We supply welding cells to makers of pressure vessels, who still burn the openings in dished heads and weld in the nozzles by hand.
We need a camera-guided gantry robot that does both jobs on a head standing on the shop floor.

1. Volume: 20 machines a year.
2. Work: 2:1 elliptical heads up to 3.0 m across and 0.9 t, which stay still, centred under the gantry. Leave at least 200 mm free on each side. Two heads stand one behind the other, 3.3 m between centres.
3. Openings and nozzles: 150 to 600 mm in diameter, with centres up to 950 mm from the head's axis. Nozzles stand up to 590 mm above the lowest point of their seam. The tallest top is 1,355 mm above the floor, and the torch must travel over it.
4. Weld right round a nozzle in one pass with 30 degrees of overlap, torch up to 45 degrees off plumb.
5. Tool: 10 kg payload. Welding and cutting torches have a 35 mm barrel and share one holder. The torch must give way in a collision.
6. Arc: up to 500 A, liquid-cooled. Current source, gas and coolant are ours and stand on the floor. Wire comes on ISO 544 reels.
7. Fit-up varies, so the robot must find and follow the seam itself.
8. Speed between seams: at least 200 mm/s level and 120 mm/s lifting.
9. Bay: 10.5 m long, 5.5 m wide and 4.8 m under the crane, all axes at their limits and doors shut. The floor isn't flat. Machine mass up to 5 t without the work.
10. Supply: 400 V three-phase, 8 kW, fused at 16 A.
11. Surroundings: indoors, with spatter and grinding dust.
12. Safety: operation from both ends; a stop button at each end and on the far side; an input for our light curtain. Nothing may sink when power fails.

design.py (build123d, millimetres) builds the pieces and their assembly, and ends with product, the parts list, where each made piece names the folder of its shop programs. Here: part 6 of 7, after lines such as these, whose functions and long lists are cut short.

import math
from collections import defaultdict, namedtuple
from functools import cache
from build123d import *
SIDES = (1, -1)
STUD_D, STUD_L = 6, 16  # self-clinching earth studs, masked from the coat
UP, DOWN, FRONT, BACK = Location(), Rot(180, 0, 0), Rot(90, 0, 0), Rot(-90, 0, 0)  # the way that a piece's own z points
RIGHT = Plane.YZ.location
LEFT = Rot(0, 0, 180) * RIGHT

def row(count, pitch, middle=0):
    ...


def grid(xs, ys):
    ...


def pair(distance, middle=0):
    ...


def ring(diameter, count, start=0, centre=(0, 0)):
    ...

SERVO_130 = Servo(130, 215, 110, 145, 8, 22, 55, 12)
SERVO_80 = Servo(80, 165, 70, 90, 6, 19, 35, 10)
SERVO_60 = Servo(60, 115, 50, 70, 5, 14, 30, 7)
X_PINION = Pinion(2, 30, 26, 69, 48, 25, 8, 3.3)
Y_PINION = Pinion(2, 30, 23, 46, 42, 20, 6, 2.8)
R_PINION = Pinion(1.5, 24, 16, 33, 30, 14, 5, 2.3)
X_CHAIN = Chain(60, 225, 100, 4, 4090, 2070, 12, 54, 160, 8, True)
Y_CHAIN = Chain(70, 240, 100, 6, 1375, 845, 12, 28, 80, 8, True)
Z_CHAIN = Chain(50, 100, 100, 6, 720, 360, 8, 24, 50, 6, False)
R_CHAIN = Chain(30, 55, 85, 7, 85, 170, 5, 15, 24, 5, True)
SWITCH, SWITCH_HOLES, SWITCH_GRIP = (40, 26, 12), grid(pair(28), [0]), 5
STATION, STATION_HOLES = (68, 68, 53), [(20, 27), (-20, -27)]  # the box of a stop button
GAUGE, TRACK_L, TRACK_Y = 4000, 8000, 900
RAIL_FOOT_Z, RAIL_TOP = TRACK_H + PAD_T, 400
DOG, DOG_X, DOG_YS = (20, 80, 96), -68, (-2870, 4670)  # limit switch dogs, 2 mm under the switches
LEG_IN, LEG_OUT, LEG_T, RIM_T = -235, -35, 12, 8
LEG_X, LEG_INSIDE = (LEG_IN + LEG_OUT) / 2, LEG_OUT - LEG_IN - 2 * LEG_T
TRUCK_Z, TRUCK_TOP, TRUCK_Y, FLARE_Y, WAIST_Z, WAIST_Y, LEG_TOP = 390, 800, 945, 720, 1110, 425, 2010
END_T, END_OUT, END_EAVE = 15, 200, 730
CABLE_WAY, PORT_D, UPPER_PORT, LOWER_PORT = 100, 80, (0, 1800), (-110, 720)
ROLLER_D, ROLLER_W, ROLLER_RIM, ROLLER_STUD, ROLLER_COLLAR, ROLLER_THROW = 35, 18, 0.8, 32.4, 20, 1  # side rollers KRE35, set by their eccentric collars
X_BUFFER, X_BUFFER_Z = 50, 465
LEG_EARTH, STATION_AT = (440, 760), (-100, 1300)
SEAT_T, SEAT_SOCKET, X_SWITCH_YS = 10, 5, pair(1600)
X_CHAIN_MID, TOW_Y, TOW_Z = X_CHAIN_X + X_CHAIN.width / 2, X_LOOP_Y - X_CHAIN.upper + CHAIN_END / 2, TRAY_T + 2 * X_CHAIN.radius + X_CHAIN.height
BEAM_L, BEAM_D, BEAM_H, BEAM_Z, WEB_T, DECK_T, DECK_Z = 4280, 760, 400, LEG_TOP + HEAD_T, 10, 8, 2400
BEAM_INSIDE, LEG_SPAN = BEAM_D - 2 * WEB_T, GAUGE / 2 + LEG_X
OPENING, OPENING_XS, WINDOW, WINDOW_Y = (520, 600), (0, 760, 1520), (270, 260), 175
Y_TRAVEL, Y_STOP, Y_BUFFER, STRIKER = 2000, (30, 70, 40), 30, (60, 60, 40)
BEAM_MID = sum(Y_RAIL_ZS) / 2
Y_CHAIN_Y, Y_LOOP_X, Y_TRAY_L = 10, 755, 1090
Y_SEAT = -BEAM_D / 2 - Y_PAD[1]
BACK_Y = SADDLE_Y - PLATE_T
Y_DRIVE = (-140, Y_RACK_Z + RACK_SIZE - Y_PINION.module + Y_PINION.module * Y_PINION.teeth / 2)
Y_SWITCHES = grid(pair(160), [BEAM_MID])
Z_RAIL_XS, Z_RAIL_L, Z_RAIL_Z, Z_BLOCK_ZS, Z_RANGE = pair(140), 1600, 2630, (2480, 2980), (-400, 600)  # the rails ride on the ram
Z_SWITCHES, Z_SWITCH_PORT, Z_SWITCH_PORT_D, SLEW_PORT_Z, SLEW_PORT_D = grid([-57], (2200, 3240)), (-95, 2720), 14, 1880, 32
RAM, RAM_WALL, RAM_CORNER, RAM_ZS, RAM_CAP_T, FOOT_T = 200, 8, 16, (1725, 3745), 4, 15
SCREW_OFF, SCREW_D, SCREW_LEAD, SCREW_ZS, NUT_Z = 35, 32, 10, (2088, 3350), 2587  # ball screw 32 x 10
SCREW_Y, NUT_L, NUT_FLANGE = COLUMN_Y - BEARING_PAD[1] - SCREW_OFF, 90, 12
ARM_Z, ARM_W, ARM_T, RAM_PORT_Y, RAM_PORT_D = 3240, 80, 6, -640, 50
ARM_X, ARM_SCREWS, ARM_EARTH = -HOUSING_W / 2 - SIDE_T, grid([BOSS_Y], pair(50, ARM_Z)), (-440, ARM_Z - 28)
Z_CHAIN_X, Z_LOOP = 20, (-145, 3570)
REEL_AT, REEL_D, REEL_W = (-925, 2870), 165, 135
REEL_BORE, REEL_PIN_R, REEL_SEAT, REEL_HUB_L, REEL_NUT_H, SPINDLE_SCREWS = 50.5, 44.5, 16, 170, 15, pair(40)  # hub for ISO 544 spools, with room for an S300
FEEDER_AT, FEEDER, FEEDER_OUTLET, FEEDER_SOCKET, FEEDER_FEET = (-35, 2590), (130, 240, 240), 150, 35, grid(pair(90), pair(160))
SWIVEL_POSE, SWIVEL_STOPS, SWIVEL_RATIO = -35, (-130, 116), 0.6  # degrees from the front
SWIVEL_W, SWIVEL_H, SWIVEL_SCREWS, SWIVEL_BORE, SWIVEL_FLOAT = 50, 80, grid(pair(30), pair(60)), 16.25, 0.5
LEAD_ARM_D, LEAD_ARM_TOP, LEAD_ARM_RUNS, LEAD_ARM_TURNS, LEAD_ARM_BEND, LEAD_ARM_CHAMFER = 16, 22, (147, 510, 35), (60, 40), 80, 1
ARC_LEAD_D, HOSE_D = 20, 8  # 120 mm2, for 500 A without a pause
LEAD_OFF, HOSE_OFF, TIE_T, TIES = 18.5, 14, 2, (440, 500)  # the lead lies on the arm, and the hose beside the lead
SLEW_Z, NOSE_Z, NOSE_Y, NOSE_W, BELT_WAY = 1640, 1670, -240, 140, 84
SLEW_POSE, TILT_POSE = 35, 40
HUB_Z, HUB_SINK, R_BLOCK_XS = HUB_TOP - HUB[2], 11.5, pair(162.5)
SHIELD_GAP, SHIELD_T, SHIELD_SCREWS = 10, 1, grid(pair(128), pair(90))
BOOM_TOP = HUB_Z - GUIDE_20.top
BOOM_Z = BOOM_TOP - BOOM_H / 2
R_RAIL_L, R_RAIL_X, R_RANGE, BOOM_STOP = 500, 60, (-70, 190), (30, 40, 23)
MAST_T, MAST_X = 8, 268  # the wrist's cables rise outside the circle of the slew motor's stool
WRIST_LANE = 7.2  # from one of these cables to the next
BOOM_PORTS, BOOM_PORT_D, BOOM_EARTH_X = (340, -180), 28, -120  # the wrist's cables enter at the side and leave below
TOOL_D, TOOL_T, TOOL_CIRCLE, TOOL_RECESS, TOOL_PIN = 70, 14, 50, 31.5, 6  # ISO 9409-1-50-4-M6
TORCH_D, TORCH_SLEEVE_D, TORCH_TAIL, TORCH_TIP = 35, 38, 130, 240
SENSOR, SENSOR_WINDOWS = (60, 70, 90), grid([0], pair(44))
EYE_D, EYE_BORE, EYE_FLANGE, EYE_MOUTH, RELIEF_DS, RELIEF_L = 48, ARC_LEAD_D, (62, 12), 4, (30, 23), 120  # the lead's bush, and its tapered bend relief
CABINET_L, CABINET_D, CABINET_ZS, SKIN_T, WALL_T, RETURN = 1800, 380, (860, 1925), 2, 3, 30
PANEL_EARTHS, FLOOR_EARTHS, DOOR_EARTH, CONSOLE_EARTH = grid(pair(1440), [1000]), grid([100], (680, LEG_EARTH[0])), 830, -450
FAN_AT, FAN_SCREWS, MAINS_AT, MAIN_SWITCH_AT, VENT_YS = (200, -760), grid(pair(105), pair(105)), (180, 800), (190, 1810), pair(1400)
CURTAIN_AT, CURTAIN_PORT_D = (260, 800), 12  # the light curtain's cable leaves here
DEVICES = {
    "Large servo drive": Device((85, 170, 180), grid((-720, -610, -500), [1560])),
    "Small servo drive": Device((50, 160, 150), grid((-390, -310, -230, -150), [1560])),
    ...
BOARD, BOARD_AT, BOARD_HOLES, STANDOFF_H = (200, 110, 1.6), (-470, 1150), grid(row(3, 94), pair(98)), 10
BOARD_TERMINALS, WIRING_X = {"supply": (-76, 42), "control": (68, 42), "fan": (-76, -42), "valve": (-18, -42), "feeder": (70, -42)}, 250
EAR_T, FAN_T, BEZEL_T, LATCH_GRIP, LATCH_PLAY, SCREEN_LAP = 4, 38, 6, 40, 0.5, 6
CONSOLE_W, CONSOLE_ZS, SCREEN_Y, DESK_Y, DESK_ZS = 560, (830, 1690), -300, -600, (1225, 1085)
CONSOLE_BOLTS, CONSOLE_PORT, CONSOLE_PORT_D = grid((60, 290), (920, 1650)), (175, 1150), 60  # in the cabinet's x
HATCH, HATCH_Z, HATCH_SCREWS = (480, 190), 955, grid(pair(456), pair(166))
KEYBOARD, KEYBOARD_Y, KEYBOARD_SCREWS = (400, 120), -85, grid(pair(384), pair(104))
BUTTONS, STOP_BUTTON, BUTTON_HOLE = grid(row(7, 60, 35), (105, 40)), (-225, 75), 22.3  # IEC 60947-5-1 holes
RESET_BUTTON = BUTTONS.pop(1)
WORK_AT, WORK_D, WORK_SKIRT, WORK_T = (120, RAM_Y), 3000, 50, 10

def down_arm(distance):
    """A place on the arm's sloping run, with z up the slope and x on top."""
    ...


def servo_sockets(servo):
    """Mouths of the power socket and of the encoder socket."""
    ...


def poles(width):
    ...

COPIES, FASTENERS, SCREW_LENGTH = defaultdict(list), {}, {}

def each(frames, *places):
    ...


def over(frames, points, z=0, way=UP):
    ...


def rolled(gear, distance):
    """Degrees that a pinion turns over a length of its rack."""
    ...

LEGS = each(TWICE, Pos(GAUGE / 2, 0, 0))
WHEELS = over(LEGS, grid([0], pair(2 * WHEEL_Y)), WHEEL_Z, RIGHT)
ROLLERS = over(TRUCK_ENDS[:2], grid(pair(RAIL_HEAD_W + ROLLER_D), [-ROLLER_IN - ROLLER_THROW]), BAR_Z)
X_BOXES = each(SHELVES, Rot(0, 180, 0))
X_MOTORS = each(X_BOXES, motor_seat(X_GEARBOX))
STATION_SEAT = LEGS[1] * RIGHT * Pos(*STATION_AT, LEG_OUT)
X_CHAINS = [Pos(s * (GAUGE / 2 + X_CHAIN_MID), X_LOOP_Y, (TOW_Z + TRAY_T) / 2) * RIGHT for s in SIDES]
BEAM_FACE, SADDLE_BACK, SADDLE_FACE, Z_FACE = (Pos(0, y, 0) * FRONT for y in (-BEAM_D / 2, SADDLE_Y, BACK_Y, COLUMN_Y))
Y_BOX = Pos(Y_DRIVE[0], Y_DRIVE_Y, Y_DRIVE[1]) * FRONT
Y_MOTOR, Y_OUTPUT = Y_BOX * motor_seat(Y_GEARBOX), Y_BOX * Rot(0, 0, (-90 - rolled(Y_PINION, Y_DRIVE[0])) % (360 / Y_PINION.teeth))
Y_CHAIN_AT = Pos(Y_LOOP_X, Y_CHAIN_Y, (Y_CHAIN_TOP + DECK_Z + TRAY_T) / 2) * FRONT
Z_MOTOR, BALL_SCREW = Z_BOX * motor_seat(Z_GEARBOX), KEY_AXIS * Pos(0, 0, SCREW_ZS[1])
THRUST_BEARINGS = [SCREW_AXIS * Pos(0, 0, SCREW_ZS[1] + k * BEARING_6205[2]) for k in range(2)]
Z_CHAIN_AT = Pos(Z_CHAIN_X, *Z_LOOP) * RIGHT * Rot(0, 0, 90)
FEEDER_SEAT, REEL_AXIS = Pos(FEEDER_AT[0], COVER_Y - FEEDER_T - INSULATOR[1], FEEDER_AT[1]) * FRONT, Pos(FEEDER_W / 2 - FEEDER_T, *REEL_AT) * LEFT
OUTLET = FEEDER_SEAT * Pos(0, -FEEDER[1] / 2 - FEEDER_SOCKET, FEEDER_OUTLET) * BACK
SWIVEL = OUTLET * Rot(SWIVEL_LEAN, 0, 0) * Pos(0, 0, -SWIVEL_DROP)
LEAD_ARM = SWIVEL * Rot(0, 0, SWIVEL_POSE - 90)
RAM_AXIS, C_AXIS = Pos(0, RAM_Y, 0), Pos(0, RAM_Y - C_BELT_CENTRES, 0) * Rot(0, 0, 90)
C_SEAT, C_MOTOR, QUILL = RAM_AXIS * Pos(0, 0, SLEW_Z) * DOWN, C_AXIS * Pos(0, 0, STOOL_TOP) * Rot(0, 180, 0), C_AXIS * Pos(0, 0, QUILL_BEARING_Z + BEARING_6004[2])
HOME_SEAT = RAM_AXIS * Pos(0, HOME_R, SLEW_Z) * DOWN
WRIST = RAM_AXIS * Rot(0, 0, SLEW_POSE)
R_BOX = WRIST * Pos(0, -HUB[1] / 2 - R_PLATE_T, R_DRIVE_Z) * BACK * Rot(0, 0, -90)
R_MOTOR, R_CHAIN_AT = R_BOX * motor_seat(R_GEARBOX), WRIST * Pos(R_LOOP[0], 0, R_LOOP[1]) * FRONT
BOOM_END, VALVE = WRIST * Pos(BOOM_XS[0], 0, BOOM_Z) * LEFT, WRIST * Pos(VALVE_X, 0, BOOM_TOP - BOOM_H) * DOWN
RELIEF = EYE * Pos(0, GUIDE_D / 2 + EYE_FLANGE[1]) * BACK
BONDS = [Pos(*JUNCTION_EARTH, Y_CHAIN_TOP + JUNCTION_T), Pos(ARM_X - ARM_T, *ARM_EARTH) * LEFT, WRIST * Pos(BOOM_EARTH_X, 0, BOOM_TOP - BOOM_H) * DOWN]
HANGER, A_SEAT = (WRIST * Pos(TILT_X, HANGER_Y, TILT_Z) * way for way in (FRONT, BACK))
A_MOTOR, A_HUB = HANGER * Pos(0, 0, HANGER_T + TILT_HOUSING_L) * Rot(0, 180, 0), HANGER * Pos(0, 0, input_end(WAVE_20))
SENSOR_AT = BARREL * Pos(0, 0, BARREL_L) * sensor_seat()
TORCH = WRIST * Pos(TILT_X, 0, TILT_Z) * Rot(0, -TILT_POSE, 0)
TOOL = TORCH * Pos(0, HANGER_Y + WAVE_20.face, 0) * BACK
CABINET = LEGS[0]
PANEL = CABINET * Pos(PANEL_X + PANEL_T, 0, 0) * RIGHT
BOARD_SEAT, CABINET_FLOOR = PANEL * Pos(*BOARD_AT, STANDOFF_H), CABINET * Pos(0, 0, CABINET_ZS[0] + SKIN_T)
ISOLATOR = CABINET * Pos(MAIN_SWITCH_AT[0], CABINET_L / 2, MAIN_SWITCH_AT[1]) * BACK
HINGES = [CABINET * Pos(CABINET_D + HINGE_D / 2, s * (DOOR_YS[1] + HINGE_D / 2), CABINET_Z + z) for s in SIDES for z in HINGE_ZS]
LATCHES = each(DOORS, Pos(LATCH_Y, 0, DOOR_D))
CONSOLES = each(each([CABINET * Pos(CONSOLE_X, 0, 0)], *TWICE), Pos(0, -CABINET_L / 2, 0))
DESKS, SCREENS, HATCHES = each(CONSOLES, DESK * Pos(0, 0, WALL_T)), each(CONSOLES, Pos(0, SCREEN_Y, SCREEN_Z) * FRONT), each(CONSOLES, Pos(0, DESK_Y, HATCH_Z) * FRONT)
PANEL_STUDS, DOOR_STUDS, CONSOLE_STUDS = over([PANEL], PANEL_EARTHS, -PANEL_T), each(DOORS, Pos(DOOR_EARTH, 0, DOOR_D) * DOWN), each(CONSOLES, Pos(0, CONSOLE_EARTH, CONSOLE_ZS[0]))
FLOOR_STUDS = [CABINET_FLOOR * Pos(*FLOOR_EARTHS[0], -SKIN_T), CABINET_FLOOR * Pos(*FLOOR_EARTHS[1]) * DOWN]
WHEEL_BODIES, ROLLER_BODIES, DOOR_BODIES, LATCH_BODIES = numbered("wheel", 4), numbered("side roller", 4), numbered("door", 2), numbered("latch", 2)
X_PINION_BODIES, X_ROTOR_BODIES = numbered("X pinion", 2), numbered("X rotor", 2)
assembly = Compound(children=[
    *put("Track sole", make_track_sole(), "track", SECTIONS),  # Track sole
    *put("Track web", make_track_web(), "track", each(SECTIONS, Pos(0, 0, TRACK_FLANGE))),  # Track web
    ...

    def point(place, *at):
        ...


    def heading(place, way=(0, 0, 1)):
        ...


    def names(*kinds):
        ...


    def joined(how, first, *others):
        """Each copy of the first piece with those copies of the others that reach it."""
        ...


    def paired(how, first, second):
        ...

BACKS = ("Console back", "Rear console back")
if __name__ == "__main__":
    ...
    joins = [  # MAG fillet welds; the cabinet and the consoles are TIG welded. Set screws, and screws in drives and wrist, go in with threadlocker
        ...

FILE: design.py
        *joined("weld", "Roller bar", "Truck end"),
        *joined("weld", "Drive shelf", "Shelf gusset", "Spring lug"),
        *joined("weld", "Tow post", "Truck end", "Tow arm"),
        *joined("weld", "Tow arm", "Tow plate"),
        *joined("weld", "Beam floor", "Beam floor", "Beam front web", "Beam rear web", "Beam diaphragm", "Nut bar"),
        *joined("weld", "Beam front web", "Beam diaphragm", "Beam deck", "Guide pad", "Upper guide pad"),
        *joined("weld", "Beam rear web", "Beam diaphragm", "Beam deck", "Beam cap"),
        *joined("weld", "Beam deck", "Beam deck", "Beam tray"),
        *joined("weld", "Beam tray", "Tray weld nut"),
        *joined("weld", "Back plate", "Column rib", "Master block pad", "Block pad", "Bearing pad"),
        *joined("weld", "Outrigger", "Outrigger foot", "Chain junction"),
        *joined("weld", "Ram tube", "Ram cap", "Ram foot", "Ram pad", "Nut pad", "Housing boss"),
        *paired("weld", "Lead arm", "Stop sector"),  # from below
        *joined("weld", "Cabinet shell", "Cabinet front wall", "Cabinet rear wall", "Mullion", "Panel post", "Roof strip"),
        *joined("weld", "Door post", "Cabinet front wall", "Cabinet rear wall", "Hinge pin half"),
        *joined("weld", "Door", "Hinge socket half"),
        *[join for back in BACKS for join in joined("weld", back, "Console face", "Console side", "Console weld nut")],
        *joined("weld", "Console face", "Console side"),
        *joined("press", "Wheel", "Wheel bearing outer"),
        *joined("press", "Leg head", "Beam dowel"),
        *joined("press", "Splice plate", "Splice dowel"),
        *joined("press", "Rail", "Rail dowel"),
        *joined("press", "Y drive bridge", "Bridge dowel"),
        *joined("press", "Saddle", "Back plate dowel"),
        *joined("press", "Bearing block", "Bearing block dowel"),
        *joined("press", "Back plate", "Z drive dowel"),
        *joined("press", "Slew housing", "Slew dowel"),
        *joined("press", "C reducer output", "Hub dowel"),
        *joined("press", "Hub", "R plate dowel"),
        *joined("press", "Drop post", "Drop post dowel", "Hanger dowel"),
        *joined("press", "A reducer output", "Flange dowel"),
        *joined("press", "Tool flange", "Tool dowel"),
        *joined("press", "Breakaway plate", "Clamp dowel"),
        *joined("press", "Ball screw", "Thrust bearing inner", "Tail bearing inner", "Screw key"),
        *paired("press", "Quill", "Quill bearing inner"),
        *joined("press", "Housing cover", "Cover nut"),
        *joined("press", "Cabinet shell", "Fan nut", "Floor stud"),
        *joined("press", "Console face", "Console nut", "Desk nut"),
        *joined("press", "Desk panel", "Keyboard nut"),
        *joined("press", "Panel stud", "Drive panel", "Control panel"),
        *paired("press", "Door", "Door stud"),
        *joined("press", "Console stud", *BACKS),
        *paired("snap", "Ball screw", "Tail circlip"),
        *paired("snap", "Ram foot", "Cable liner"),
        *paired("snap", "Leg outer side", "Leg grommet"),
        *paired("snap", "Back plate", "Switch grommet"),
        *joined("snap", "Ram tube", "Ram grommet", "Slew grommet"),
        *joined("snap", "Boom", "Boom grommet"),
        *joined("snap", "Console grommet", *BACKS),
        *paired("snap", "Housing left side", "Housing grommet"),
        *paired("snap", "Cabinet shell", "Curtain grommet"),
        *paired("snap", "Lead guide", "Lead bush"),
        *paired("magnet", "Breakaway magnet", "Breakaway plate"),
        *paired("glue", "Bearing block", "Z buffer"),
        *[join for axis in "XYZR" for join in paired("clamp", f"{axis} gearbox input", f"{axis} motor rotor")],
        *paired("clamp", "Torch clamp", "Torch sleeve"),
    ]

    # ---- Joints
    def joint(name, kind, carrier, body, place, way=(0, 0, 1), **more):
        return {"name": name, "type": kind, "on": carrier, "moves": body, "at": point(place), "axis": heading(place, way), **more}

    def spins(bodies, carrier, places):
        return [joint(body, "hinge", carrier, body, place) for body, place in zip(bodies, places)]

    def couple(follows, drive, between, **more):
        return {"follows": follows, "drive": drive, "between": between, **more}

    X_RANGE = pair(TRACK_L - 2 * (TRUCK_Y + END_T + X_BUFFER), TRACK_Y)
    DOOR_SWING = 143.1
    # The torch stands at a nozzle: it leaves the work before an axis runs its whole range. The control turns the boom along the tracks before Y nears a leg,
    # and along the beam before Z lifts the wrist in front of it, above +220. Fully raised, the torch passes over the highest nozzle.
    # It turns the boom there from the nearer end of C's range, which leaves the lead arm standing forward.
    OFF_WORK, ALONG_BEAM = {"X": -1800}, {"C": -SLEW_POSE}

    joints = [
        joint("X", "slide", "track", "portal", Pos(GAUGE / 2, 0, RAIL_TOP), (0, 1, 0), range=X_RANGE, after={**ALONG_BEAM, "Z": Z_RANGE[1]}),
        joint("Y", "slide", "portal", "carriage", Pos(0, Y_SEAT, BEAM_MID), (1, 0, 0), range=pair(Y_TRAVEL), after={**OFF_WORK, "C": 90 - SLEW_POSE}),
        joint("Z", "slide", "carriage", "ram", Pos(0, SCREW_Y, NUT_Z), range=Z_RANGE, after={**OFF_WORK, **ALONG_BEAM}),
        joint("C", "hinge", "ram", "hub", RAM_AXIS * Pos(0, 0, SLEW_Z - 10), range=pair(400, 50), after=OFF_WORK),  # in the middle, the lead's eye hangs under the feeder
        joint("R", "slide", "hub", "boom", WRIST * Pos(0, 0, BOOM_TOP + 10), (-1, 0, 0), range=R_RANGE, after=OFF_WORK),
        joint("A", "hinge", "boom", "torch", A_SEAT * Pos(0, 0, 10), range=pair(120, TILT_POSE), after=OFF_WORK),
        *spins(WHEEL_BODIES, "portal", WHEELS),
        *spins(ROLLER_BODIES, "portal", each(ROLLERS, Pos(0, 0, -ROLLER_RIM - ROLLER_W / 2))),
        *spins(X_PINION_BODIES + X_ROTOR_BODIES, "portal", X_BOXES + X_MOTORS),
        *spins(["Y pinion", "Y rotor", "Z screw", "Z rotor"], "carriage", [Y_BOX, Y_MOTOR, THRUST_BEARINGS[1], Z_MOTOR]),
        joint("reel", "hinge", "ram", "reel", REEL_AXIS * Pos(0, 0, REEL_HUB_L / 2), holds_by=["Reel spindle-1", "Reel hub-1"]),
        joint("lead arm", "hinge", "ram", "lead arm", SWIVEL * Pos(0, 0, -SWIVEL_H / 2), range=[stop - SWIVEL_POSE for stop in SWIVEL_STOPS]),
        *spins(["C input", "C rotor"], "ram", [RAM_AXIS * Pos(0, 0, NOSE_Z), QUILL]),
        *spins(["R pinion", "R rotor"], "hub", [R_BOX, R_MOTOR]),
        *spins(["A rotor"], "boom", [A_SEAT]),
        *[joint(door, "hinge", "portal", door, hinge, (0, 0, s), range=[0, DOOR_SWING], after={latch: 90}, holds_by="hand") for door, latch, hinge, s in zip(DOOR_BODIES, LATCH_BODIES, HINGES[::2], SIDES)],
        *[joint(latch, "hinge", door, latch, place, range=[0, 90], holds_by=[f"Latch barrel-{k}", f"Latch plug-{k}"]) for k, door, latch, place in zip((1, 2), DOOR_BODIES, LATCH_BODIES, LATCHES)],
    ]
    couples = [
        couple("X pinion 1", "X", ["X pinion-1", "X rack-1"], ratio=-rolled(X_PINION, 1)),
        couple("X pinion 2", "X", ["X pinion-2", "X rack-2"], ratio=rolled(X_PINION, 1)),
        *[couple(f"X rotor {k}", f"X pinion {k}", [f"X gearbox input-{k}", f"X gearbox output-{k}"], ratio=30, unit=True) for k in (1, 2)],
        *[couple(f"wheel {k}", "X", [f"Wheel-{k}", rail], friction=True) for k, rail in enumerate(("Rail-2", "Rail-2", "Rail-3", "Rail-3"), 1)],  # each runs on both lengths of its rail
        couple("Y pinion", "Y", ["Y pinion-1", "Y rack-1"], ratio=-rolled(Y_PINION, 1)),
        couple("Y rotor", "Y pinion", ["Y gearbox input-1", "Y gearbox output-1"], ratio=20, unit=True),
        couple("Z screw", "Z", ["Ball screw-1", "Ball nut-1"], ratio=-360 / SCREW_LEAD, unit=True),
        couple("Z rotor", "Z screw", ["Z gearbox input-1", "Z gearbox output-1"], ratio=3, unit=True),
        couple("C input", "C", ["C reducer input-1", "C reducer output-1"], ratio=-100, unit=True),
        couple("C rotor", "C input", ["C motor pulley-1", "C input pulley-1"], belt="C belt-1"),
        couple("lead arm", "C", ["Lead arm-1", "Lead bush-1"], ratio=SWIVEL_RATIO, cable=True),
        couple("R pinion", "R", ["R pinion-1", "R rack-1"], ratio=rolled(R_PINION, 1)),
        couple("R rotor", "R pinion", ["R gearbox input-1", "R gearbox output-1"], ratio=20, unit=True),
        couple("A rotor", "A", ["A reducer input-1", "A reducer output-1"], ratio=-100, unit=True),
    ]
    stops = [{"joint": name, "at": at, "between": between} for name, at, *between in (
        ("X", X_RANGE[0], "X buffer-2", "Stop post-2"), ("X", X_RANGE[1], "X buffer-1", "Stop post-1"),
        ("Y", -Y_TRAVEL / 2, "Striker-1", "Y buffer-2"), ("Y", Y_TRAVEL / 2, "Striker-1", "Y buffer-1"),
        ("Z", Z_RANGE[0], "Ball nut-1", "Z buffer-2"), ("Z", Z_RANGE[1], "Ball nut-1", "Z buffer-1"),
        ("R", R_RANGE[0], "R buffer-1", "R block-1"), ("R", R_RANGE[1], "R buffer-3", "R block-2"),
        *[("lead arm", stop - SWIVEL_POSE, "Stop sector-1", "X buffer-5") for stop in SWIVEL_STOPS],
        ("door 1", 0, "Door-1", "Cabinet shell-1"), ("door 2", 0, "Door-2", "Cabinet shell-1"),
        ("door 1", DOOR_SWING, "Door-1", "Console side-3"), ("door 2", DOOR_SWING, "Door-2", "Console side-2"))]
    # The control caps each peak at what the gearing bears; for X that is three times the 1,650 N of speeding up. The X brakes give 4,800 N a side, which the mesh springs hold.
    drives = [{"joint": axis, "by": [f"{axis} motor-1", f"{axis} motor rotor-1"], "rated": rated, "peak": peak, "speed": speed, "brake": brake} for axis, rated, peak, speed, brake in (
        ("X", 4000, 4900, 250, True), ("Y", 1400, 3900, 250, True), ("Z", 5000, 10000, 150, True), ("C", 137, 333, 120, True), ("R", 550, 1600, 200, True), ("A", 40, 82, 90, True))]

    # ---- Cables
    LEG_LANES, Z_LANES = [*grid(row(5, 11), row(5, 11)), (0, 33), (33, 0)], grid(row(4, 9), row(3, 9))
    BUNDLE_X, HOSE_X, Z_CHAIN_FRONT, OVER_ARM = Z_CHAIN_X + 14, Z_CHAIN_X - 28, Z_LOOP[0] - Z_CHAIN.radius, ARM_Z + ARM_W / 2 + 25
    HOSE_LANES = [point(Rot(0, -turn, 0), (ARC_LEAD_D + HOSE_D) / 2, 0, 0) for turn in (-25, 8, 41, 120)]  # gas, coolant out and back, and the feeder's supply

    def corners(body, frame, *points, radius=0):
        return [(body, (frame * Pos(*p)).position, radius) for p in points]

    def lane(body, frame, offset, *points):
        """The corners of a lane that keeps its offset from a line round every turn."""
        line, offset, found = [Vector(*p) for p in points], Vector(*offset), []
        ways = [(b - a).normalized() for a, b in zip(line, line[1:])]
        for at, before, after in zip(line, ways[:1] + ways, ways + ways[-1:]):
            mitre = offset - before * (offset.dot(after) / (1 + before.dot(after)))
            found.append(tuple(at + mitre))
            offset = mitre - after * mitre.dot(after)
        return corners(body, frame, *found)

    def bundled(route, offset):
        """The corners of a line that is tied along a route."""
        places = lane(None, UP, offset, *[tuple(at) for _, at, _ in route])
        return [(body, at, radius or 5 * ARC_LEAD_D) for (body, _, radius), (_, at, _) in zip(route, places)]

    def passing(places, aside=0):
        """The points of a lead that runs down the z of each place, or so far beside it."""
        return [[body, point(place, 0, -aside, 0), heading(place, FALL)] for body, place in places]

    def tie(place):
        under, over_lead, beside = (LEAD_ARM_D + TIE_T) / 2, (ARC_LEAD_D + TIE_T) / 2, HOSE_OFF + (HOSE_D + TIE_T) / 2
        bights = [(0, under, 0), (LEAD_OFF, over_lead, 0), (LEAD_OFF + over_lead, 0, -90), (LEAD_OFF, -beside, 180), (-under, 0, 90), (0, under, 0)]
        return {"d": TIE_T, "finish": "black plastic", "through": [["lead arm", point(place, x, y, 0), heading(place * Rot(0, 0, turn), (1, 0, 0))] for x, y, turn in bights]}

    def plug(body, mouth, lead=50):
        return corners(body, mouth, (0, 0, lead), (0, 0, 0))

    def cable(diameter, *runs, finish="black rubber"):
        """Straight between the corners, which are rounded to five diameters where there is room."""
        route = [corner for run in runs for corner in run]
        legs = [b[1] - a[1] for a, b in zip(route, route[1:])]
        through = [(route[0][0], route[0][1], legs[0])]
        for (body, at, radius), before, after in zip(route[1:], legs, legs[1:]):
            reach = min((radius or 5 * diameter) * math.tan(math.radians(before.get_angle(after)) / 2), before.length / 2, after.length / 2)
            through += [(body, at - before.normalized() * reach, before), (body, at + after.normalized() * reach, after)]
        through.append((route[-1][0], route[-1][1], legs[-1]))
        apart = through[:1] + [b for a, b in zip(through, through[1:]) if (b[1] - a[1]).length > 1]
        return {"d": diameter, "finish": finish, "through": [[body, point(Pos(at)), point(Pos(way.normalized()))] for body, at, way in apart]}

    def in_chain(chain, place, bodies, across, layer=0):
        """From the end of the lower run, round the bend, to the end of the upper run."""
        r = chain.radius + layer
        return [*corners(bodies[0], place, (-chain.lower, -r, across)), *corners(bodies[1], place, (r, -r, across), (r, r, across), radius=r), *corners(bodies[2], place, (-chain.upper, r, across))]

    def terminal(name, unit=0, pole=0, strip=1):
        """Mouth of a terminal on the upper (1) or lower (-1) strip of a unit of the control gear."""
        (width, height, depth), places = DEVICES[name]
        return PANEL * Pos(*places[unit]) * Pos(poles(width)[pole], strip * (height / 2 - 12), depth)

    def board_terminal(name):
        return BOARD_SEAT * Pos(*BOARD_TERMINALS[name], BOARD[2])

    def start(mouth, plane=WIRING_X):
        return plug("portal", mouth, GAUGE / 2 + plane - mouth.position.X)[::-1]

    def link(diameter, first, second, plane=WIRING_X, finish="grey rubber"):
        return cable(diameter, start(first, plane), start(second, plane)[::-1], finish=finish)

    def socket(body, seat, servo, k, lead=60):
        return plug(body, seat * Pos(*servo_sockets(servo)[k]) * BACK, lead)

    def into_leg(mouth, n, z):
        """Lane n of the bundle that leaves the cabinet's back and turns up or down in the right leg."""
        y, up = LEG_LANES[n]
        x = WIRING_X + 45 + y
        return start(mouth, x) + corners("portal", CABINET, (x, mouth.position.Y, UPPER_PORT[1] + up), (x, y, UPPER_PORT[1] + up), (LEG_X + up, y, UPPER_PORT[1] + up), (LEG_X + up, y, z + up))

    def along_beam(mouth, n):
        y, up = LEG_LANES[n]
        return into_leg(mouth, n, BEAM_MID) + corners("portal", UP, (OPENING_XS[2], WINDOW_Y + y, BEAM_MID + up), (0, WINDOW_Y + y, BEAM_MID + up))

    def to_carriage(mouth, n, x):
        across, layer = grid(row(10, 16, -20), pair(11))[n]
        y, rise = Y_CHAIN_Y - across, -OPENING_XS[1] - layer
        chain = in_chain(Y_CHAIN, Y_CHAIN_AT, ("portal", "carriage", "carriage"), across, layer)
        return along_beam(mouth, n) + corners("portal", UP, (rise, y, BEAM_MID), (rise, y, chain[0][1].Z)) + chain + corners("carriage", UP, (x, y, chain[-1][1].Z))

    def rising(route, z):
        return route + corners("carriage", UP, (route[-1][1].X, route[-1][1].Y, z))

    def round_column(n):
        """Lane n from the end of the Z chain, under the chain arm and out over it, in at the ram's side and down."""
        (across, layer), inside, outside = Z_LANES[n], Z_CHAIN_FRONT - 70, ARM_X - 60
        return lane("ram", UP, (across, -layer, 0), (BUNDLE_X, Z_CHAIN_FRONT, ARM_Z), (BUNDLE_X, Z_CHAIN_FRONT, ARM_Z - 85), (BUNDLE_X, inside, ARM_Z - 85), (BUNDLE_X, inside, OVER_ARM),
                    (outside, inside, OVER_ARM), (outside, RAM_PORT_Y, ARM_Z), (0, RAM_PORT_Y, ARM_Z), (0, RAM_PORT_Y, 2300))

    def to_arm(route, n):
        across, layer = Z_LANES[n]
        x, z = BUNDLE_X + across, 2760 - layer
        chain = in_chain(Z_CHAIN, Z_CHAIN_AT, ("carriage", "ram", "ram"), x - Z_CHAIN_X, layer)
        return [*rising(route, z), *corners("carriage", UP, (x, route[-1][1].Y, z), (x, chain[0][1].Y, z)), *chain[:-1], *round_column(n)[:5]]

    def down_ram(mouth, n):
        return to_arm(to_carriage(mouth, n, -140 + Z_LANES[n][1]), n) + round_column(n)[5:]

    def through_slew(n):
        x, y = [*ring(18, 7, 90), (0, 0)][(2, 1, 0, 7, 6, 5, 3, 4)[n]]
        return corners("ram", WRIST, (x, y, SLEW_PORT_Z - 60)) + corners("hub", WRIST, (x, y, HUB_Z - SHIELD_GAP / 2), radius=21)

    def along_boom(n):
        """Lane n of six: side by side in the chain, and three by two up the mast and out of the chain's foot."""
        across, (a, b) = row(6, WRIST_LANE)[n], ring(14, 6)[n]
        along, layer = row(3, WRIST_LANE)[n // 2], -pair(WRIST_LANE)[n % 2]
        side, under, mast, beside = BOOM_PORTS[0], HUB_Z - SHIELD_GAP / 2, MAST_X + along, 80 + layer
        chain = in_chain(R_CHAIN, R_CHAIN_AT, ("boom", "hub", "hub"), across)[::-1]
        low = chain[-1][1].Z + layer
        return [*through_slew(n),
                *corners("hub", WRIST, (across, 80, under), (70, 80, under - across), (mast, beside, under - across), (mast, beside, SLEW_Z + 15 + layer), (mast, -across, SLEW_Z + 75 + layer), (mast, -across, chain[0][1].Z), radius=22),
                *chain[1:-1],
                *corners("boom", WRIST, (side + along, -across, low), (side + along, -70 - layer, low), (side + a, -70, BOOM_Z + b), (side + a, 5 + a, BOOM_Z + b),
                         (BOOM_PORTS[1] - b, a, BOOM_Z + 6 + b), (BOOM_PORTS[1] - b, a, BOOM_Z - 90), radius=22)]

    def down_left_leg(mouth, n):
        return along_beam(mouth, n) + lane("portal", UP, (0, LEG_LANES[n][1] - 11, 0), (0, WINDOW_Y, BEAM_MID), (-OPENING_XS[2], WINDOW_Y, BEAM_MID), (-LEG_SPAN, 20, BEAM_MID), (-LEG_SPAN, 20, 1000))[1:]

    def out_of_leg(k, lead):
        """To a socket of the travel motor on that leg."""
        y, z = LOWER_PORT[0] - 10, LOWER_PORT[1] + pair(24, 8)[lead]
        return corners("portal", LEGS[k], (LEG_X, y, z), (0, y, z)) + socket("portal", X_MOTORS[k], SERVO_130, lead)

    def to_console(k, mouth, n):
        y, x, z = -SIDES[k] * CABINET_L / 2, *ring(28, 6, 0, CONSOLE_PORT)[n]
        return start(mouth, WIRING_X + 20) + corners("portal", CABINET, (WIRING_X + 20, 0.75 * y, z), (x, 0.85 * y, z), (x, 1.1 * y, z))

    def from_floor(k, across=0):
        chain = in_chain(X_CHAIN, X_CHAINS[k], ("track", "portal", "portal"), across)
        x, y = chain[0][1].X, chain[0][1].Y
        beside = SIDES[k] * (GAUGE / 2 + END_OUT + 25) + across
        return corners("track", UP, (x, y - 400, 10), (x, y - 250, 10), (x, y - 80, chain[0][1].Z)) + chain[1:] + corners("portal", UP, (x, TOW_Y - 120, chain[-1][1].Z), (beside, TOW_Y - 350, TOW_Z + 26))

    ORANGE, GREEN, EARTH = "#e8701a plastic", "#2f7d3a plastic", "#9bb82e plastic"
    DRIVE = {"X": [("Large servo drive", 0), ("Large servo drive", 1)], "Z": ("Large servo drive", 2), **{axis: ("Small servo drive", k) for k, axis in enumerate("YCRA")}}
    DRIVE_ROW = [*[DRIVE[axis] for axis in "ARCYZ"], *DRIVE["X"][::-1]]
    PANEL_LUGS, FLOOR_LUGS, DOOR_LUGS, CONSOLE_LUGS = (each(places, Pos(0, 0, STUD_L)) for places in (PANEL_STUDS, FLOOR_STUDS, DOOR_STUDS, CONSOLE_STUDS))
    LEADS = list(enumerate((7, 6)))  # a motor's power and brake cable, and its encoder cable
    INPUTS = [terminal("Motion controller", pole=k) for k in range(8)]
    SENSOR_SOCKET, FEEDER_SIDE = SENSOR_AT * Pos(0, SENSOR[1] / 2 + 14) * BACK, FEEDER_SEAT * Pos(-FEEDER[0] / 2, 47, 0) * LEFT
    BOND_LUGS = each(BONDS, Pos(0, 0, 6))
    HOSES, FALL = in_chain(Y_CHAIN, Y_CHAIN_AT, ("portal", "carriage", "carriage"), 85), [0, 0, -1]
    ISOLATOR_POLES = over([ISOLATOR], grid(pair(28), [29]), -40, BACK)
    HOSE_PACKAGE = [
        *from_floor(1), *corners("portal", LEGS[1], (END_OUT + 25, LOWER_PORT[0] + 15, TOW_Z + 26), (END_OUT + 25, LOWER_PORT[0] + 15, LOWER_PORT[1] - 12), (LEG_X, LOWER_PORT[0] + 15, LOWER_PORT[1] - 12), (LEG_X, 20, 1100), (LEG_X, 20, BEAM_MID)),
        *corners("portal", UP, (-OPENING_XS[2], -WINDOW_Y, BEAM_MID), (-OPENING_XS[1], HOSES[0][1].Y, BEAM_MID), (-OPENING_XS[1], HOSES[0][1].Y, HOSES[0][1].Z)), *HOSES,
        *corners("carriage", UP, (-250, HOSES[-1][1].Y, HOSES[-1][1].Z), *[(x, Z_LOOP[0] + Z_CHAIN.radius, 2775) for x in (-250, HOSE_X)], radius=65), *in_chain(Z_CHAIN, Z_CHAIN_AT, ("carriage", "ram", "ram"), HOSE_X - Z_CHAIN_X)[1:-1],
        *corners("ram", Pos(0, Z_CHAIN_FRONT, OVER_ARM), (HOSE_X, 0, -180), (HOSE_X, -125, -180), (HOSE_X, -125, 0), (ARM_X - 25, -125, 0), (ARM_X - 25, -275, 0), (ARM_X - 25, -275, -665), radius=62),
        *plug("ram", FEEDER_SIDE * Pos(0, 165, 0), 150)]
    # The torch lead is held at the outlet, at the arm's end and in the lead bush. The loop between the last two serves C and R, and the bow below them serves A
    ON_ARM = [("lead arm", LEAD_ARM * place) for place in (Pos(60, 0, 5) * Rot(0, -28, 0), *[down_arm(distance) * Pos(LEAD_OFF, 0) for distance in (290, *TIES)])]
    LOOP_R, SAG, FORWARD = 105, LEAD_ARM * Pos(585, 20, -615) * Rot(0, 0, 55), RELIEF * Rot(0, 0, -20)
    LOOP = [*[("lead arm", SAG * Rot(0, turn, 0) * Pos(LOOP_R, 0)) for turn in (0, 90, 180)], ("boom", FORWARD * Pos(25, 0, RELIEF_L + 60) * Rot(0, 45, 0))]
    BOW = [("boom", FORWARD * Pos(x, 0, z) * Rot(0, turn, 0)) for x, z, turn in ((0, -70, 0), (105, -190, -75), (185, -285, -5), (140, -385, 50))]
    # Rails:  400 V 3-phase, 12 A, fused at 16 A: floor supply, right X chain, gland, isolator, circuit breaker; from there in 1.5 mm2 to the 24 V supply,
    #           and through two contactors in series and the terminal block to the seven drives.
    #         24 V, 12 of 20 A: a fused output each for controller, vision processor, the two consoles, the drives' logic, and the safety relay, which feeds the brakes and the board.
    #         Arc, to 40 V and 500 A in 120 mm2, with lines for gas, coolant and the feeder's supply beside it: the customer's source, hose package in the left X chain and the Y and Z chains,
    #           feeder, torch lead, torch, work, and the return lead on the floor. Reel hub, feeder standoffs, lead bush and torch sleeve insulate it from the machine.
    # Earth:  the supply's green-yellow core goes unswitched to the terminal block; from there to the studs of both mounting plates, the cabinet, each door
    #           and each console, by a strap to the leg, and in 16 mm2 past the guides and the reducer to carriage, ram and boom. The tracks are earthed at their anchors.
    # Motors: X (two) and Z each on a 14 A drive with braking resistor; Y, C, R and A each on an 8 A drive. The X cables are 4 x 1.5 + 2 x 0.5, the others 4 x 0.75 + 2 x 0.34.
    #         The brakes of all axes hang on their drives' brake outputs, on the pair in that cable. Each encoder has a screened cable to its drive.
    # Inputs: six limit switches, the slew's home switch and the breakaway switch go to the motion controller, the push buttons too; the seam sensor to the vision processor.
    # Board:  switches the gas valve, the feeder's start, the arc's start and the fan, and divides the arc voltage, which comes back in the feeder's cable.
    # Stop:   category 1. The stop buttons on both consoles and on the left leg, and the light curtain of the customer's cell, open the safety relay's two channels.
    #           At once it tells the controller, which brakes all axes, and cuts the board's supply, which ends the arc, stops the wire and shuts the gas.
    #           After 0.3 s it opens both torque-off channels of every drive, the brakes' supply and both contactors. Only a blue reset button closes it again.
    cables = [
        cable(18, from_floor(0), corners("portal", CABINET, (END_OUT + 25, MAINS_AT[1], TOW_Z + 26), (*MAINS_AT, END_EAVE), (*MAINS_AT, 980), (WIRING_X + 50, 850, 1150), (WIRING_X + 50, 850, 1450)), plug("portal", ISOLATOR_POLES[1], 150)),
        cable(12, plug("portal", ISOLATOR_POLES[0], 120)[::-1], start(terminal("Circuit breaker", pole=2), 190)[::-1]),
        link(10, terminal("Circuit breaker", 0, 1, -1), terminal("Contactor", 0, 1, -1), 190),
        link(10, terminal("Contactor", 0, 1), terminal("Contactor", 1, 1), 190),
        link(10, terminal("Contactor", 1, 1, -1), terminal("Terminal block", 0, 8, -1), 190),
        link(7, terminal("Circuit breaker", 0, 3, -1), terminal("Power supply", 0, 3, -1), 210),
        *[link(7, terminal("Terminal block", 0, k), terminal(*drive, 1, -1), WIRING_X + 8 * (k % 2)) for k, drive in enumerate([*DRIVE["X"], *[DRIVE[axis] for axis in "ZYCRA"]])],
        link(6, terminal("Terminal block", 0, 10, -1), PANEL_LUGS[1], 110, EARTH),
        link(6, terminal("Terminal block", 0, 0, -1), PANEL_LUGS[0], 170, EARTH),
        cable(4, start(PANEL_LUGS[1], FLOOR_EARTHS[0][0]), plug("portal", FLOOR_LUGS[0]), finish=EARTH),
        cable(6, plug("portal", FLOOR_LUGS[1], FLOOR_LUGS[1].position.Z - LEG_EARTH[1])[::-1], corners("portal", CABINET, (LEG_OUT + 6, *LEG_EARTH)), finish=EARTH),
        *[cable(4, start(stud, CABINET_D - 40), corners("portal", lug, (-60, 0, 50)), plug(door, lug), finish=EARTH) for door, stud, lug in zip(DOOR_BODIES, PANEL_LUGS[::-1], DOOR_LUGS)],
        *[cable(4, to_console(k, PANEL_LUGS[k], 4), plug("portal", CONSOLE_LUGS[k]), finish=EARTH) for k in range(2)],
        *[link(5, terminal("Power supply", 0, k), end, 180) for k, end in enumerate((terminal("Motion controller", 0, 3, -1), terminal("Vision processor", 0, 2, -1), terminal("Safety relay")), 1)],
        *[link(5, first, second, plane) for source, pole, strip, plane in ((terminal("Power supply"), 1, 1, 240), (terminal("Safety relay", 0, 3), 3, 1, 232), (terminal("Safety relay", 0, 5), 3, -1, 232))
          for ends in [[source, *[terminal(*drive, pole, strip) for drive in DRIVE_ROW]]] for first, second in zip(ends, ends[1:])],  # logic supply, torque off and brake supply, from drive to drive
        link(5, terminal("Safety relay", 0, 4), terminal("Motion controller", 0, 13, -1), 170),
        cable(6, from_floor(0, 40), corners("portal", CABINET, (*CURTAIN_AT, TOW_Z + 26), (*CURTAIN_AT, 950)), start(terminal("Safety relay", 0, 5, -1), CURTAIN_AT[0])[::-1]),
        cable(5, down_left_leg(terminal("Safety relay", 0, 6), 22), corners("portal", LEGS[1], *[(x, LOWER_PORT[0] + 10, LOWER_PORT[1] + 20) for x in (LEG_X, LEG_OUT + STATION[2] / 2)]),
              plug("portal", STATION_SEAT * Pos(0, -STATION[1] / 2, STATION[2] / 2) * FRONT)),
        *[cable(5, to_console(k, terminal("Power supply", 0, k, -1), 3), plug("portal", SCREENS[k] * Pos(-60, -100, -60) * DOWN)) for k in range(2)],
        link(5, terminal("Safety relay", 0, 2, -1), board_terminal("supply"), 190),
        *[link(4, terminal("Safety relay", 0, 1 + k), terminal("Contactor", k, 0), 205 + 6 * k) for k in range(2)],
        link(6, terminal("Motion controller", 0, 1, -1), board_terminal("control"), 200),
        link(5, terminal("Motion controller", 0, 13), terminal("Vision processor", 0, 0), 150, GREEN),
        *[link(5, terminal(*first, 0, -1), terminal(*second, 2, -1), 240, GREEN) for units in [[("Motion controller", 0), *DRIVE_ROW]] for first, second in zip(units, units[1:])],
        cable(4, start(board_terminal("fan"), FAN_AT[0]), plug("portal", CABINET_FLOOR * Pos(FAN_AT[0], FAN_AT[1] + 60, FAN_T / 2) * BACK)),
        *[cable(6, to_console(k, terminal("Motion controller", 0, 6 + k, -1), 0), plug("portal", SCREENS[k] * Pos(0, -100, -60) * DOWN)) for k in range(2)],
        *[cable(5, to_console(k, terminal("Safety relay", 0, k, -1), 1), plug("portal", DESKS[k] * Pos(*STOP_BUTTON, -45) * DOWN)) for k in range(2)],
        *[cable(4, to_console(k, terminal("Safety relay", 0, 3 + k, -1), 5), plug("portal", DESKS[k] * Pos(*RESET_BUTTON, -38) * DOWN)) for k in range(2)],
        *[cable(6, to_console(k, terminal("Motion controller", 0, 9 + k, -1), 2), corners("portal", DESKS[k] * Pos(0, 0, -41), (-180, 160), (-180, BUTTONS[0][1]), (255, BUTTONS[0][1]), (255, BUTTONS[2][1]), BUTTONS[2])) for k in range(2)],
        *[cable(4, plug("portal", DESKS[k] * Pos(0, KEYBOARD_Y, -20) * DOWN, 70)[::-1], corners("portal", SCREENS[k], (60, -280, -110)), plug("portal", SCREENS[k] * Pos(60, -100, -60) * DOWN)) for k in range(2)],
        *[cable(d + 2 - 2 * k, into_leg(terminal(*DRIVE["X"][0], 2 * k), 20 + k, 1000), out_of_leg(0, k)) for k, d in LEADS],
        *[cable(d + 2 - 2 * k, down_left_leg(terminal(*DRIVE["X"][1], 2 * k), 23 + k), out_of_leg(1, k)) for k, d in LEADS],
        *[cable(4, into_leg(INPUTS[k], 25 + k, 600), corners("portal", LEGS[0], (LEG_X, pair(6)[k], TRUCK_Z - 6), radius=12), plug("portal", LEGS[0] * Pos(DOG_X, y - math.copysign(SWITCH[0] / 2, y), TRUCK_Z - 6) * (BACK, FRONT)[k])) for k, y in enumerate(X_SWITCH_YS)],
        *[cable(d, to_carriage(terminal(*DRIVE["Y"], 2 * k), 18 + k, Y_DRIVE[0] - 70 - 10 * k), corners("carriage", Y_MOTOR * Pos(*servo_sockets(SERVO_80)[k]), (-70 - 10 * k, 60, 0)), socket("carriage", Y_MOTOR, SERVO_80, k)) for k, d in LEADS],
        *[cable(d, rising(rising(to_carriage(terminal(*DRIVE["Z"], 2 * k), 12 + k, x - 20), 2745) + corners("carriage", UP, (x, BACK_Y + 40, 2745)), end[0][1].Z), end)
          for (k, d), x in zip(LEADS, (-100, -109)) for end in [socket("carriage", Z_MOTOR, SERVO_80, k, 40)]],
        *[cable(4, to_carriage(INPUTS[2 + k], 16 + k, -230), corners("carriage", SADDLE_BACK * Pos(0, 0, -7), (-230, 2620 + 8 * k), (x / 8, 2620 + 8 * k), (x / 8, z + 70), (x, z + 70), (x, z + SWITCH[0] / 2))) for k, (x, z) in enumerate(Y_SWITCHES)],
        *[cable(4, rising(to_carriage(INPUTS[4 + k], 14 + k, -115 - 5 * k), Z_SWITCH_PORT[1] + s * 2.2), corners("carriage", Z_FACE * Pos(*Z_SWITCH_PORT), (0, s * 2.2, -320), (0, s * 2.2, 20)),
                corners("carriage", Z_FACE * Pos(0, 0, 8), (-103.5, Z_SWITCH_PORT[1] + s * 80), (-103.5, z - s * 140), (x, z - s * 60), (x, z - s * SWITCH[0] / 2))) for k, ((x, z), s) in enumerate(zip(Z_SWITCHES, (-1, 1)))],
        cable(8, to_arm(to_carriage(board_terminal("feeder"), 11, -131), 11), corners("ram", Pos(ARM_X - 60, -520), (0, 0, ARM_Z + 10), (0, 0, FEEDER_AT[1] + 17)), plug("ram", FEEDER_SIDE * Pos(30, 125, 0), 125)),

        cable(7, rising(to_carriage(terminal("Terminal block", 0, 12), 5, -131), 2730), plug("carriage", BOND_LUGS[0], 46), finish=EARTH),
        cable(7, to_arm(corners("carriage", BOND_LUGS[0], (0, 0, 0)), 5), plug("ram", BOND_LUGS[1]), finish=EARTH),
        cable(7, plug("ram", BOND_LUGS[1])[::-1], round_column(5)[5:], along_boom(5), plug("boom", BOND_LUGS[2], 54), finish=EARTH),
        *[cable(d, down_ram(terminal(*DRIVE["C"], 2 * k), 8 + k), corners("ram", RAM_AXIS * Pos(0, -4, SLEW_PORT_Z + pair(9)[k]), (-50, 0), (-RAM / 2 - 40, 0)), socket("ram", C_MOTOR, SERVO_80, k, 84)) for k, d in LEADS],
        cable(4, down_ram(INPUTS[6], 10), corners("ram", RAM_AXIS * Pos(0, 6, SLEW_PORT_Z), (-50, 0), (-RAM / 2 - 22, 0)), plug("ram", HOME_SEAT * Pos(-SWITCH[0] / 2, 0, 6) * LEFT, 102)),
        *[cable(d, down_ram(terminal(*DRIVE["R"], 2 * k), 6 + k), through_slew(6 + k), corners("hub", WRIST * Pos(46 + 8 * k, 0, HUB_Z - SHIELD_GAP / 2), (0, 4 * k - 42), (0, -90)), socket("hub", R_MOTOR, SERVO_60, k, 60 + 8 * k)) for k, d in LEADS],
        *[cable(d, down_ram(terminal(*DRIVE["A"], 2 * k), 2 + k), along_boom(2 + k), corners("boom", HANGER * Pos(pair(10)[k], 0, 0), (70, 300, -75), (0, 230, -40), (0, 125, -40)), socket("boom", A_MOTOR, SERVO_60, k, 80)) for k, d in LEADS],
        cable(6, down_ram(terminal("Vision processor", pole=4), 1), along_boom(1), corners("boom", WRIST, (BOOM_PORTS[1], -150, BOOM_Z - 110)), plug("boom", SENSOR_SOCKET, 70)),
        cable(4, down_ram(board_terminal("valve"), 0), along_boom(0), plug("boom", VALVE * Pos(16, 0, 60) * RIGHT)),
        cable(4, down_ram(INPUTS[7], 4), along_boom(4), corners("boom", HANGER, (80, 290, -75), (-15, 200, -50)), plug("torch", TOOL * Pos(0, -TOOL_D / 2, TOOL_T + 5) * FRONT)),
        cable(ARC_LEAD_D, HOSE_PACKAGE),
        *[cable(HOSE_D, bundled(HOSE_PACKAGE, offset)) for offset in HOSE_LANES],
        {"d": ARC_LEAD_D, "finish": "black rubber", "through": passing([("ram", OUTLET), *ON_ARM, *LOOP, ("boom", RELIEF * Pos(0, 0, RELIEF_L)), *BOW, ("torch", TORCH * Pos(0, 0, TORCH_TAIL))])},
        {"d": HOSE_D, "finish": "black rubber", "through": [["ram", point(OUTLET, 0, 45, FEEDER_SOCKET), FALL], *passing(ON_ARM + LOOP, HOSE_OFF), ["boom", point(RELIEF, -20, -5, RELIEF_L), FALL],
                                                            ["boom", point(VALVE, -60, -95, 22), heading(VALVE, (1, 0, 0))], ["boom", point(VALVE, 0, -30, 22), heading(VALVE, (0, 1, 0))]]},
        cable(8, corners("boom", VALVE, (0, 30, 22), (0, 85, 22), (-120, 85, 22), (-150, 30, 220)), plug("torch", TORCH * Pos(TORCH_D / 2, 0, TORCH_TAIL - 60) * RIGHT, 70), finish=ORANGE),
        cable(1.2, corners("ram", Pos(FEEDER_AT[0], REEL_AT[0] - REEL_D / 2 + 6.4, 0), (15, 0, REEL_AT[1]), (-25, 0, FEEDER_AT[1] + FEEDER[1] / 2)), finish="copper"),
        cable(ARC_LEAD_D, corners("track", Pos(*WORK_AT) * Rot(0, 0, 20) * Pos(0, WORK_D / 2), (0, 0, 25), (0, 120, 25), (0, 260, ARC_LEAD_D / 2), (0, 1200, ARC_LEAD_D / 2))),
        *[tie(LEAD_ARM * down_arm(distance)) for distance in TIES],
    ]

    # ---- Order of assembly
    OUT, IN = (0, 0, 1), (0, 0, -1)

    def fit(kinds, way=OUT, travel=None, share=(0, 1), world=False):
        """Steps for the copies of a piece, or of the parts of one unit. They come from the way given, in their own frame; share (k, n) takes the k-th of n equal lots."""
        steps, kinds = defaultdict(list), kinds.split(" + ")
        lots = [COPIES[kind][len(COPIES[kind]) * share[0] // share[1]:len(COPIES[kind]) * (share[0] + 1) // share[1]] for kind in kinds]
        for unit in zip(*lots):
            steps[tuple(way if world else heading(unit[0].place, way))] += [copy.name for copy in unit]
        return [{"put": copies, "from": source, "travel": travel or SCREW_LENGTH.get(kinds[0], 140) + 10} for source, copies in steps.items()]

    def in_turn(*items, share=(0, 1)):
        """Each item is a piece's name, or its name with way and travel."""
        return [step for item in items for step in (fit(item, share=share) if isinstance(item, str) else fit(*item, share=share))]

    def singly(kind, lots, *ways, travel=None):
        """One copy at a time, each from the next of the ways."""
        count = len(COPIES[kind.split(" + ")[0]])
        return [step for n, k in enumerate(lots) for step in fit(kind, ways[n % len(ways)], travel, (k, count))]

    def aside(name, steps, way=OUT, travel=300):
        return [{"group": name, "steps": steps}, {"put": [f"@{name}"], "from": way, "travel": travel}]

    def track_section(k):
        steps = in_turn("Track sole", "Track web", "Track flange", ("Track rib", (1, 0, 0)), ("Track end", IN), "Splice plate", "Rail pad", share=(k, 4))
        return aside(f"track section {k + 1}", steps + (singly("Limit dog", [1 - k], OUT) if k < 2 else []), travel=400)

    def gearing(axis, plate, share=(0, 1)):
        return in_turn(plate, (f"{axis} gearbox + {axis} gearbox output + {axis} gearbox input", IN), f"{axis} gearbox screw", f"{axis} pinion", f"{axis} pinion screw", share=share)

    def motor(axis, share=(0, 1)):
        return in_turn((f"{axis} motor + {axis} motor rotor", IN, 70), (f"{axis} motor screw", OUT, 300 if axis == "X" else 130), share=share)

    def wheel_set(k):
        bearing = "Wheel bearing outer + Wheel bearing inner"
        steps = [*singly("Wheel", [k], OUT), *singly(bearing, [2 * k], IN), *singly("Bearing spacer", [k], OUT), *singly(bearing, [2 * k + 1], OUT), *fit("Wheel spacer", share=(k, 4))]
        return aside(f"wheel set {k + 1}", steps, IN)

    def leg(k):
        share, ends = (k, 2), (2 * k, 2 * k + 1)
        steps = [*in_turn("Leg inner side", ("Leg baffle", (1, 0, 0)), ("Leg floor", (1, 0, 0)), share=share), *singly("Leg rim", ends, OUT, IN),
                 *fit("Leg outer side", share=share), *singly("Truck end", ends, OUT, IN),
                 *in_turn("Leg head", ("Head gusset", (1, 0, 0)), ("Wheel hood", (1, 0, 0)), ("Wheel cheek", (0, -1, 0), 300), ("Drive shelf", (1, 0, 0)), ("Shelf gusset", (0, -1, 0)), "Spring lug",
                          ("Roller bar", IN), ("Tow post", (0, 1, 0)), "Tow arm", ("Tow plate", IN), share=share),
                 *(in_turn("Cabinet carrier", "Cable sleeve", "X limit switch", "X switch screw", "Earth screw") if k == 0 else in_turn("Stop station + Station button", ("Station screw", OUT, 100))),
                 *wheel_set(ends[0]), *wheel_set(ends[1]), *in_turn("Axle", "Axle screw", share=share), *singly("X buffer", ends, OUT), *fit("Leg grommet", share=share),
                 *(fit("Roller stud + Side roller", IN) + [{"put": names(kind)[:len(ROLLERS)], "path": [[0, 0, 13], [150, 0, 0]]} for kind in ("Roller washer", "Roller nut")] if k == 0 else []),
                 *aside(f"travel drive {k + 1}", gearing("X", "Swing plate", share), IN), *motor("X", share),
                 *in_turn(("Pivot bush", IN), "Pivot screw", ("Pinion guard", IN), "Guard screw", share=share),
                 {"group": f"spring set {k + 1}", "steps": in_turn("Mesh spring", "Spring seat", share=share)},
                 {"put": [f"@spring set {k + 1}"], "path": [heading(LEGS[k], (16, 0, 0)), [0, 0, 150]]},
                 *in_turn("Preload nut", ("Preload screw", OUT, 60), share=share)]
        return aside(f"leg {k + 1}", steps)

    beam = [*singly("Beam floor", (0, 1), OUT), *in_turn("Nut bar", ("Beam diaphragm", (0, 1, 0)), "Beam front web", ("Beam rear web", IN)), *singly("Beam deck", (0, 1), OUT),
            *in_turn("Beam cap", "Guide pad", "Upper guide pad"), *aside("tray", singly("Beam tray", [0], OUT) + fit("Tray weld nut")), *singly("Beam tray", [1], (0, 1, 0)),
            *in_turn("Y rail", "Y rail screw", "Y rack", "Y rack screw"),
            *singly("Y block", range(4), (-1, 0, 0), (1, 0, 0), travel=BEAM_L / 2), *in_turn("Y stop", "Y stop screw", "Y buffer")]
    screw_set = [*in_turn("Ball screw + Ball nut", ("Nut block", OUT, 400), "Ball nut screw", ("Z buffer", IN, 200), ("Bearing block", OUT, 200)),
                 *singly("Thrust bearing outer + Thrust bearing inner", (0, 1), OUT),
                 *in_turn("Tail bearing outer + Tail bearing inner", "Tail circlip", "Lock nut", "Bearing cap", "Bearing cap screw", "Screw key", "Bearing block dowel")]
    column = in_turn("Back plate", "Master block pad", "Block pad", "Bearing pad", "Column rib", "Z drive dowel", "Z limit switch", "Z switch screw", "Switch grommet")
    lift_drive = in_turn("Z drive plate", ("Z gearbox + Z gearbox output + Z gearbox input", IN), "Z gearbox screw") + motor("Z")
    lift = [  # built on the bench, with the ram on its face
        *in_turn("Ram tube", ("Ram foot", IN), "Ram cap", "Ram pad", "Nut pad", "Housing boss", ("Cable liner", IN), "Ram grommet", "Slew grommet", "Z rail", "Z rail screw"),
        *singly("Z block", range(4), (1, 0, 0), travel=1400), *aside("screw set", screw_set, (0, 1, 0)), *fit("Nut block screw"),
        *aside("column", column, (0, 1, 0)), *in_turn("Z block screw", "Bearing block screw", ("Z coupling", OUT, 400)),
        *aside("lift drive", lift_drive), *in_turn("Z drive screw", ("Z coupling screw", OUT, 60))]
    swivel = [*fit("Swivel block"), *singly("X buffer", [4], OUT), *aside("lead arm set", in_turn("Lead arm", "Stop sector") + singly("Roller washer", [4], OUT), heading(SWIVEL, IN), 130),
              *singly("Roller washer", [5], OUT), *singly("Roller nut", (4, 5), OUT)]
    belt_set = [*fit("C motor pulley"), {"put": names("C belt"), "in_place": "threaded"}]  # the belt is looped round its pulley before both go into the stool
    quill_set = in_turn("Quill", "Quill bearing outer + Quill bearing inner")
    slew_motor = [*fit("C motor + C motor rotor"), *aside("quill set", quill_set, IN), *in_turn("Quill screw", ("Motor stool", IN), "C motor screw"),
                  *aside("belt set", belt_set, IN), *fit("C pulley screw", OUT, 90)]
    slew = [*in_turn("Slew housing", "Slew dowel", "C reducer + C reducer output + C reducer input", "C reducer screw", ("Hub dowel", IN), "C input pulley", "C input screw"), *aside("slew motor", slew_motor),
            *in_turn("Stool washer", "Stool screw", "Home switch", "Home switch screw")]
    torch_set = in_turn("Breakaway plate", "Clamp dowel", ("Torch clamp", (0, 1, 0)), ("Torch + Torch sleeve + Gas nozzle", OUT, 280), ("Clamp washer", OUT, 20), "Torch clamp screw")
    tilt = [*in_turn("Hanger", "A reducer + A reducer output + A reducer input", "A reducer screw", "Tilt hub", "Tilt hub screw", "Tilt housing", "Tilt housing screw", ("A motor + A motor rotor", IN),
                     "A motor screw", ("Tilt hub set screw", OUT, 70), "Flange dowel", "Tool flange", "Tool flange screw", "Tool dowel", "Breakaway mount + Breakaway magnet", "Breakaway screw",
                     "Sensor barrel", "Barrel washer", "Barrel screw", "Sensor bracket", "Sensor bracket screw", ("Seam sensor + Sensor windows", (1, 0, 0)), "Sensor washer", "Sensor screw"),
            *aside("torch set", torch_set, heading(TOOL))]
    cabinet = in_turn("Cabinet shell", "Roof strip", "Fan nut", ("Floor stud", IN), ("Panel post", OUT, 400), ("Mullion", (0, 1, 0), 1000), "Cabinet front wall", ("Cabinet rear wall", IN), "Door post", "Floor earth nut")

    def console(k):
        desk = in_turn("Desk panel", "Keyboard nut", "Push button", "Reset button", "Stop button", "Button nut", "Keyboard", "Keyboard screw", share=(k, 2))
        steps = [*in_turn("Console face", "Console nut", "Desk nut", share=(k, 2)), *fit(BACKS[k], (0, 1, 0), 700), *in_turn(("Console stud", IN), "Console weld nut", share=(k, 2)),
                 *singly("Console side", (2 * k, 2 * k + 1), IN, OUT),
                 {"put": [f"Console earth nut-{k + 1}"], "path": [[0, 0, HATCH_Z - CONSOLE_ZS[0]], heading(HATCHES[k], (0, 0, 300))]},
                 *aside(f"desk {k + 1}", desk, heading(DESKS[k])),
                 *in_turn("Desk screw", "Panel PC + Screen + Screen gasket", "Bezel screw", "Console hatch", "Hatch screw", share=(k, 2))]
        return aside(f"console {k + 1}", steps, heading(CONSOLES[k], (0, -1, 0)))

    def door(k):
        steps = [*in_turn("Door", ("Door stud", IN), ("Hinge socket half + Hinge pin half", (0, 1, 0)), "Door earth nut", "Latch barrel + Latch plug", "Latch nut", "Latch tongue", "Tongue washer", "Tongue screw", share=(k, 2))]
        return [{"group": f"door leaf {k + 1}", "steps": steps}, {"put": [f"@door leaf {k + 1}"], "path": [[0, 15 * SIDES[k], 0], [150, 0, 0]]}]

    order = [
        *[step for k in range(4) for step in track_section(k)],
